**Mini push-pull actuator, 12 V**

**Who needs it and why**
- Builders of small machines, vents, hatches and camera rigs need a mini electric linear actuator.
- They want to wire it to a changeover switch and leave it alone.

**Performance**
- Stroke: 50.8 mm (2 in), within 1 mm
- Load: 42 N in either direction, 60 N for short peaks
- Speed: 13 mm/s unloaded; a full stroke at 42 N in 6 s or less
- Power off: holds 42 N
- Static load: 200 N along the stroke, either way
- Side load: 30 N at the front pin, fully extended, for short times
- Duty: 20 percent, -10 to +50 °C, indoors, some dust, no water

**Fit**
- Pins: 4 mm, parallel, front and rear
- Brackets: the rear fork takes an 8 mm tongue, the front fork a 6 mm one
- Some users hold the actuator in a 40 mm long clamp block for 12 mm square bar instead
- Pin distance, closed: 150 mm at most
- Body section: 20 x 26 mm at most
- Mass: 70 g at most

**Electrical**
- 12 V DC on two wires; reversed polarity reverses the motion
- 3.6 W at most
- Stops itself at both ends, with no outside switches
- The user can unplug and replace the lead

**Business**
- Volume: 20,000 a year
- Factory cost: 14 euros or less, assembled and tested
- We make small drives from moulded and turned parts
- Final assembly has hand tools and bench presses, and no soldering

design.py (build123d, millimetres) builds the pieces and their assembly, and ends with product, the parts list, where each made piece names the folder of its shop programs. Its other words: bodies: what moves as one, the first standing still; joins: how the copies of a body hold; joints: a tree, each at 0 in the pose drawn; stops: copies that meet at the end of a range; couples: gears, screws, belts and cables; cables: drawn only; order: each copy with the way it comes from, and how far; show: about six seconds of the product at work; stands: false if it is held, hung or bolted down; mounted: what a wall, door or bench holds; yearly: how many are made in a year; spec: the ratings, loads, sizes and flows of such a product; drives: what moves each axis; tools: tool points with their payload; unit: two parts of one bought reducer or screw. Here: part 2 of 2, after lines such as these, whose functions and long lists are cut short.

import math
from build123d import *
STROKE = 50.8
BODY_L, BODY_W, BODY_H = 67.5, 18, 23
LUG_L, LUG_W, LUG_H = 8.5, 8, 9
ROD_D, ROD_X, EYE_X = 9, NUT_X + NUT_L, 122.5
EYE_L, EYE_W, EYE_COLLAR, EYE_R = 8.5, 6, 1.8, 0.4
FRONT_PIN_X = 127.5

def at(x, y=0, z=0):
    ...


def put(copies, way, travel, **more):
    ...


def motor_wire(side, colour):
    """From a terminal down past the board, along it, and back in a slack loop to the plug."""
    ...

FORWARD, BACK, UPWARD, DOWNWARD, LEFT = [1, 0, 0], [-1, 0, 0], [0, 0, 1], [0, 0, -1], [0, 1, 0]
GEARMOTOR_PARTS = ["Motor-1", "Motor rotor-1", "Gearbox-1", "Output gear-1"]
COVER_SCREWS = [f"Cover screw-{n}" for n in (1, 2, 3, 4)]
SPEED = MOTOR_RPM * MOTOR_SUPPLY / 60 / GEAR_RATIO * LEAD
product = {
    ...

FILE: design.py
    # At 73 % in the gears and 46 % in the screw, 42 N takes 0.66 of the motor's rated 0.8 mN m, and 0.19 A, at a duty of 20 %.
    # The speed is that without load; at 42 N it is 10 mm/s. The current limit stalls the rod at about 66 N, with 1.3 W in the motor.
    # The screw's lead angle of 5.2 degrees locks it. Even at a friction of 0.08, 200 N puts only 0.07 mN m on the motor, whose drag is 0.17.
    # Shorted at an end limit, the motor stops the rod within 0.2 mm whichever way the load acts; the hard stop is 1.2 mm away.
    "drives": [{"joint": "stroke", "by": ["Motor-1", "Motor rotor-1"], "rated": 42, "peak": 60, "speed": round(SPEED, 1)}],
    "tools": [{"on": "Eye-1", "at": at(FRONT_PIN_X), "payload_kg": 4.2}],
    # One rail: 12 V, 1 A, from an outside changeover switch or H-bridge, through the keyed socket to the board. Plus on pole 1 extends.
    # Motor: a 1 A rectifier feeds the 3.6 A H-bridge DRV8870, which drives it through the keyed plug and the red and black wires (30 AWG, 0.5 A).
    # Overload: the bridge limits the current to 0.28 A, and a PTC under the motor's pad folds that back from 75 C.
    # End limits: at each end the wiper closes a 0.4 mA signal to the bridge, through the strip's tail and its socket. No wire moves with the rod.
    # Stop: the outside switch takes the supply away, and the screw holds the load. There is no other brake, and no encoder or fan.
    "cables": [motor_wire(1, "red"), motor_wire(-1, "black")],
    "order": [
        {"put": ["Housing-1"]},
        {"group": "drive", "steps": [
            {"put": ["Coupling-1"]},
            put(["Bearing inner ring-1", "Bearing outer ring-1"], BACK, 10),
            put(GEARMOTOR_PARTS, BACK, 10)]},
        put(["@drive"], DOWNWARD, 24),
        put(["Lead screw-1"], FORWARD, 20),
        put(["Cross pin-1"], DOWNWARD, 16),
        {"group": "board", "steps": [{"put": ["Board-1"]}, put(["Socket-1", "Motor socket-1"], DOWNWARD, 6), put(["Strip socket-1", "Motor pad-1"], UPWARD, 6)]},
        put(["@board"], DOWNWARD, 12),
        put(["Motor plug-1"], FORWARD, 4),
        {"group": "ram", "steps": [{"put": ["Wiper-1"]}, put(["Nut-1"], UPWARD, 6), put(["Rod-1"], FORWARD, 22)]},  # the wiper lies in the staking tool
        {"group": "tube", "steps": [{"put": ["Tube-1"]}, put(["Limit strip-1"], FORWARD, 76), put(["@ram"], FORWARD, 72), put(["Cap-1"], FORWARD, 15)]},
        put(["@tube"], FORWARD, 70),  # the motor draws the nut on, and the strip's tail enters its socket
        put(["Cover-1"], DOWNWARD, 12),
        put(COVER_SCREWS, DOWNWARD, 12),
        put(["Eye-1"], FORWARD, 22),
    ],
    "show": [{"move": {"stroke": end}, "seconds": round(STROKE / SPEED, 1), "steady": True} for end in (STROKE, 0)],
    "stands": False,
    "mounted": ["Housing-1"],  # in use it swivels between two 4 mm pins, in lug and eye, or is clamped by its body
    "spec": {
        "size": [LUG_L + EYE_X + EYE_L, BODY_W, BODY_H],
        "grams": 58,
        "volts": 12,
        "watts": 3.4,
        "work": [{"drive": "rotor", "by": "motor", "out": "stroke", "travel": STROKE, "newtons": 42, "rated": 0.8}],  # the motor's rated torque, in N mm
        "loads": [{"on": "Eye-1", "newtons": newtons, "way": way, "at": at(FRONT_PIN_X)} for newtons, way in ((200, FORWARD), (200, BACK), (30, DOWNWARD), (30, UPWARD), (30, LEFT))],
    },
}
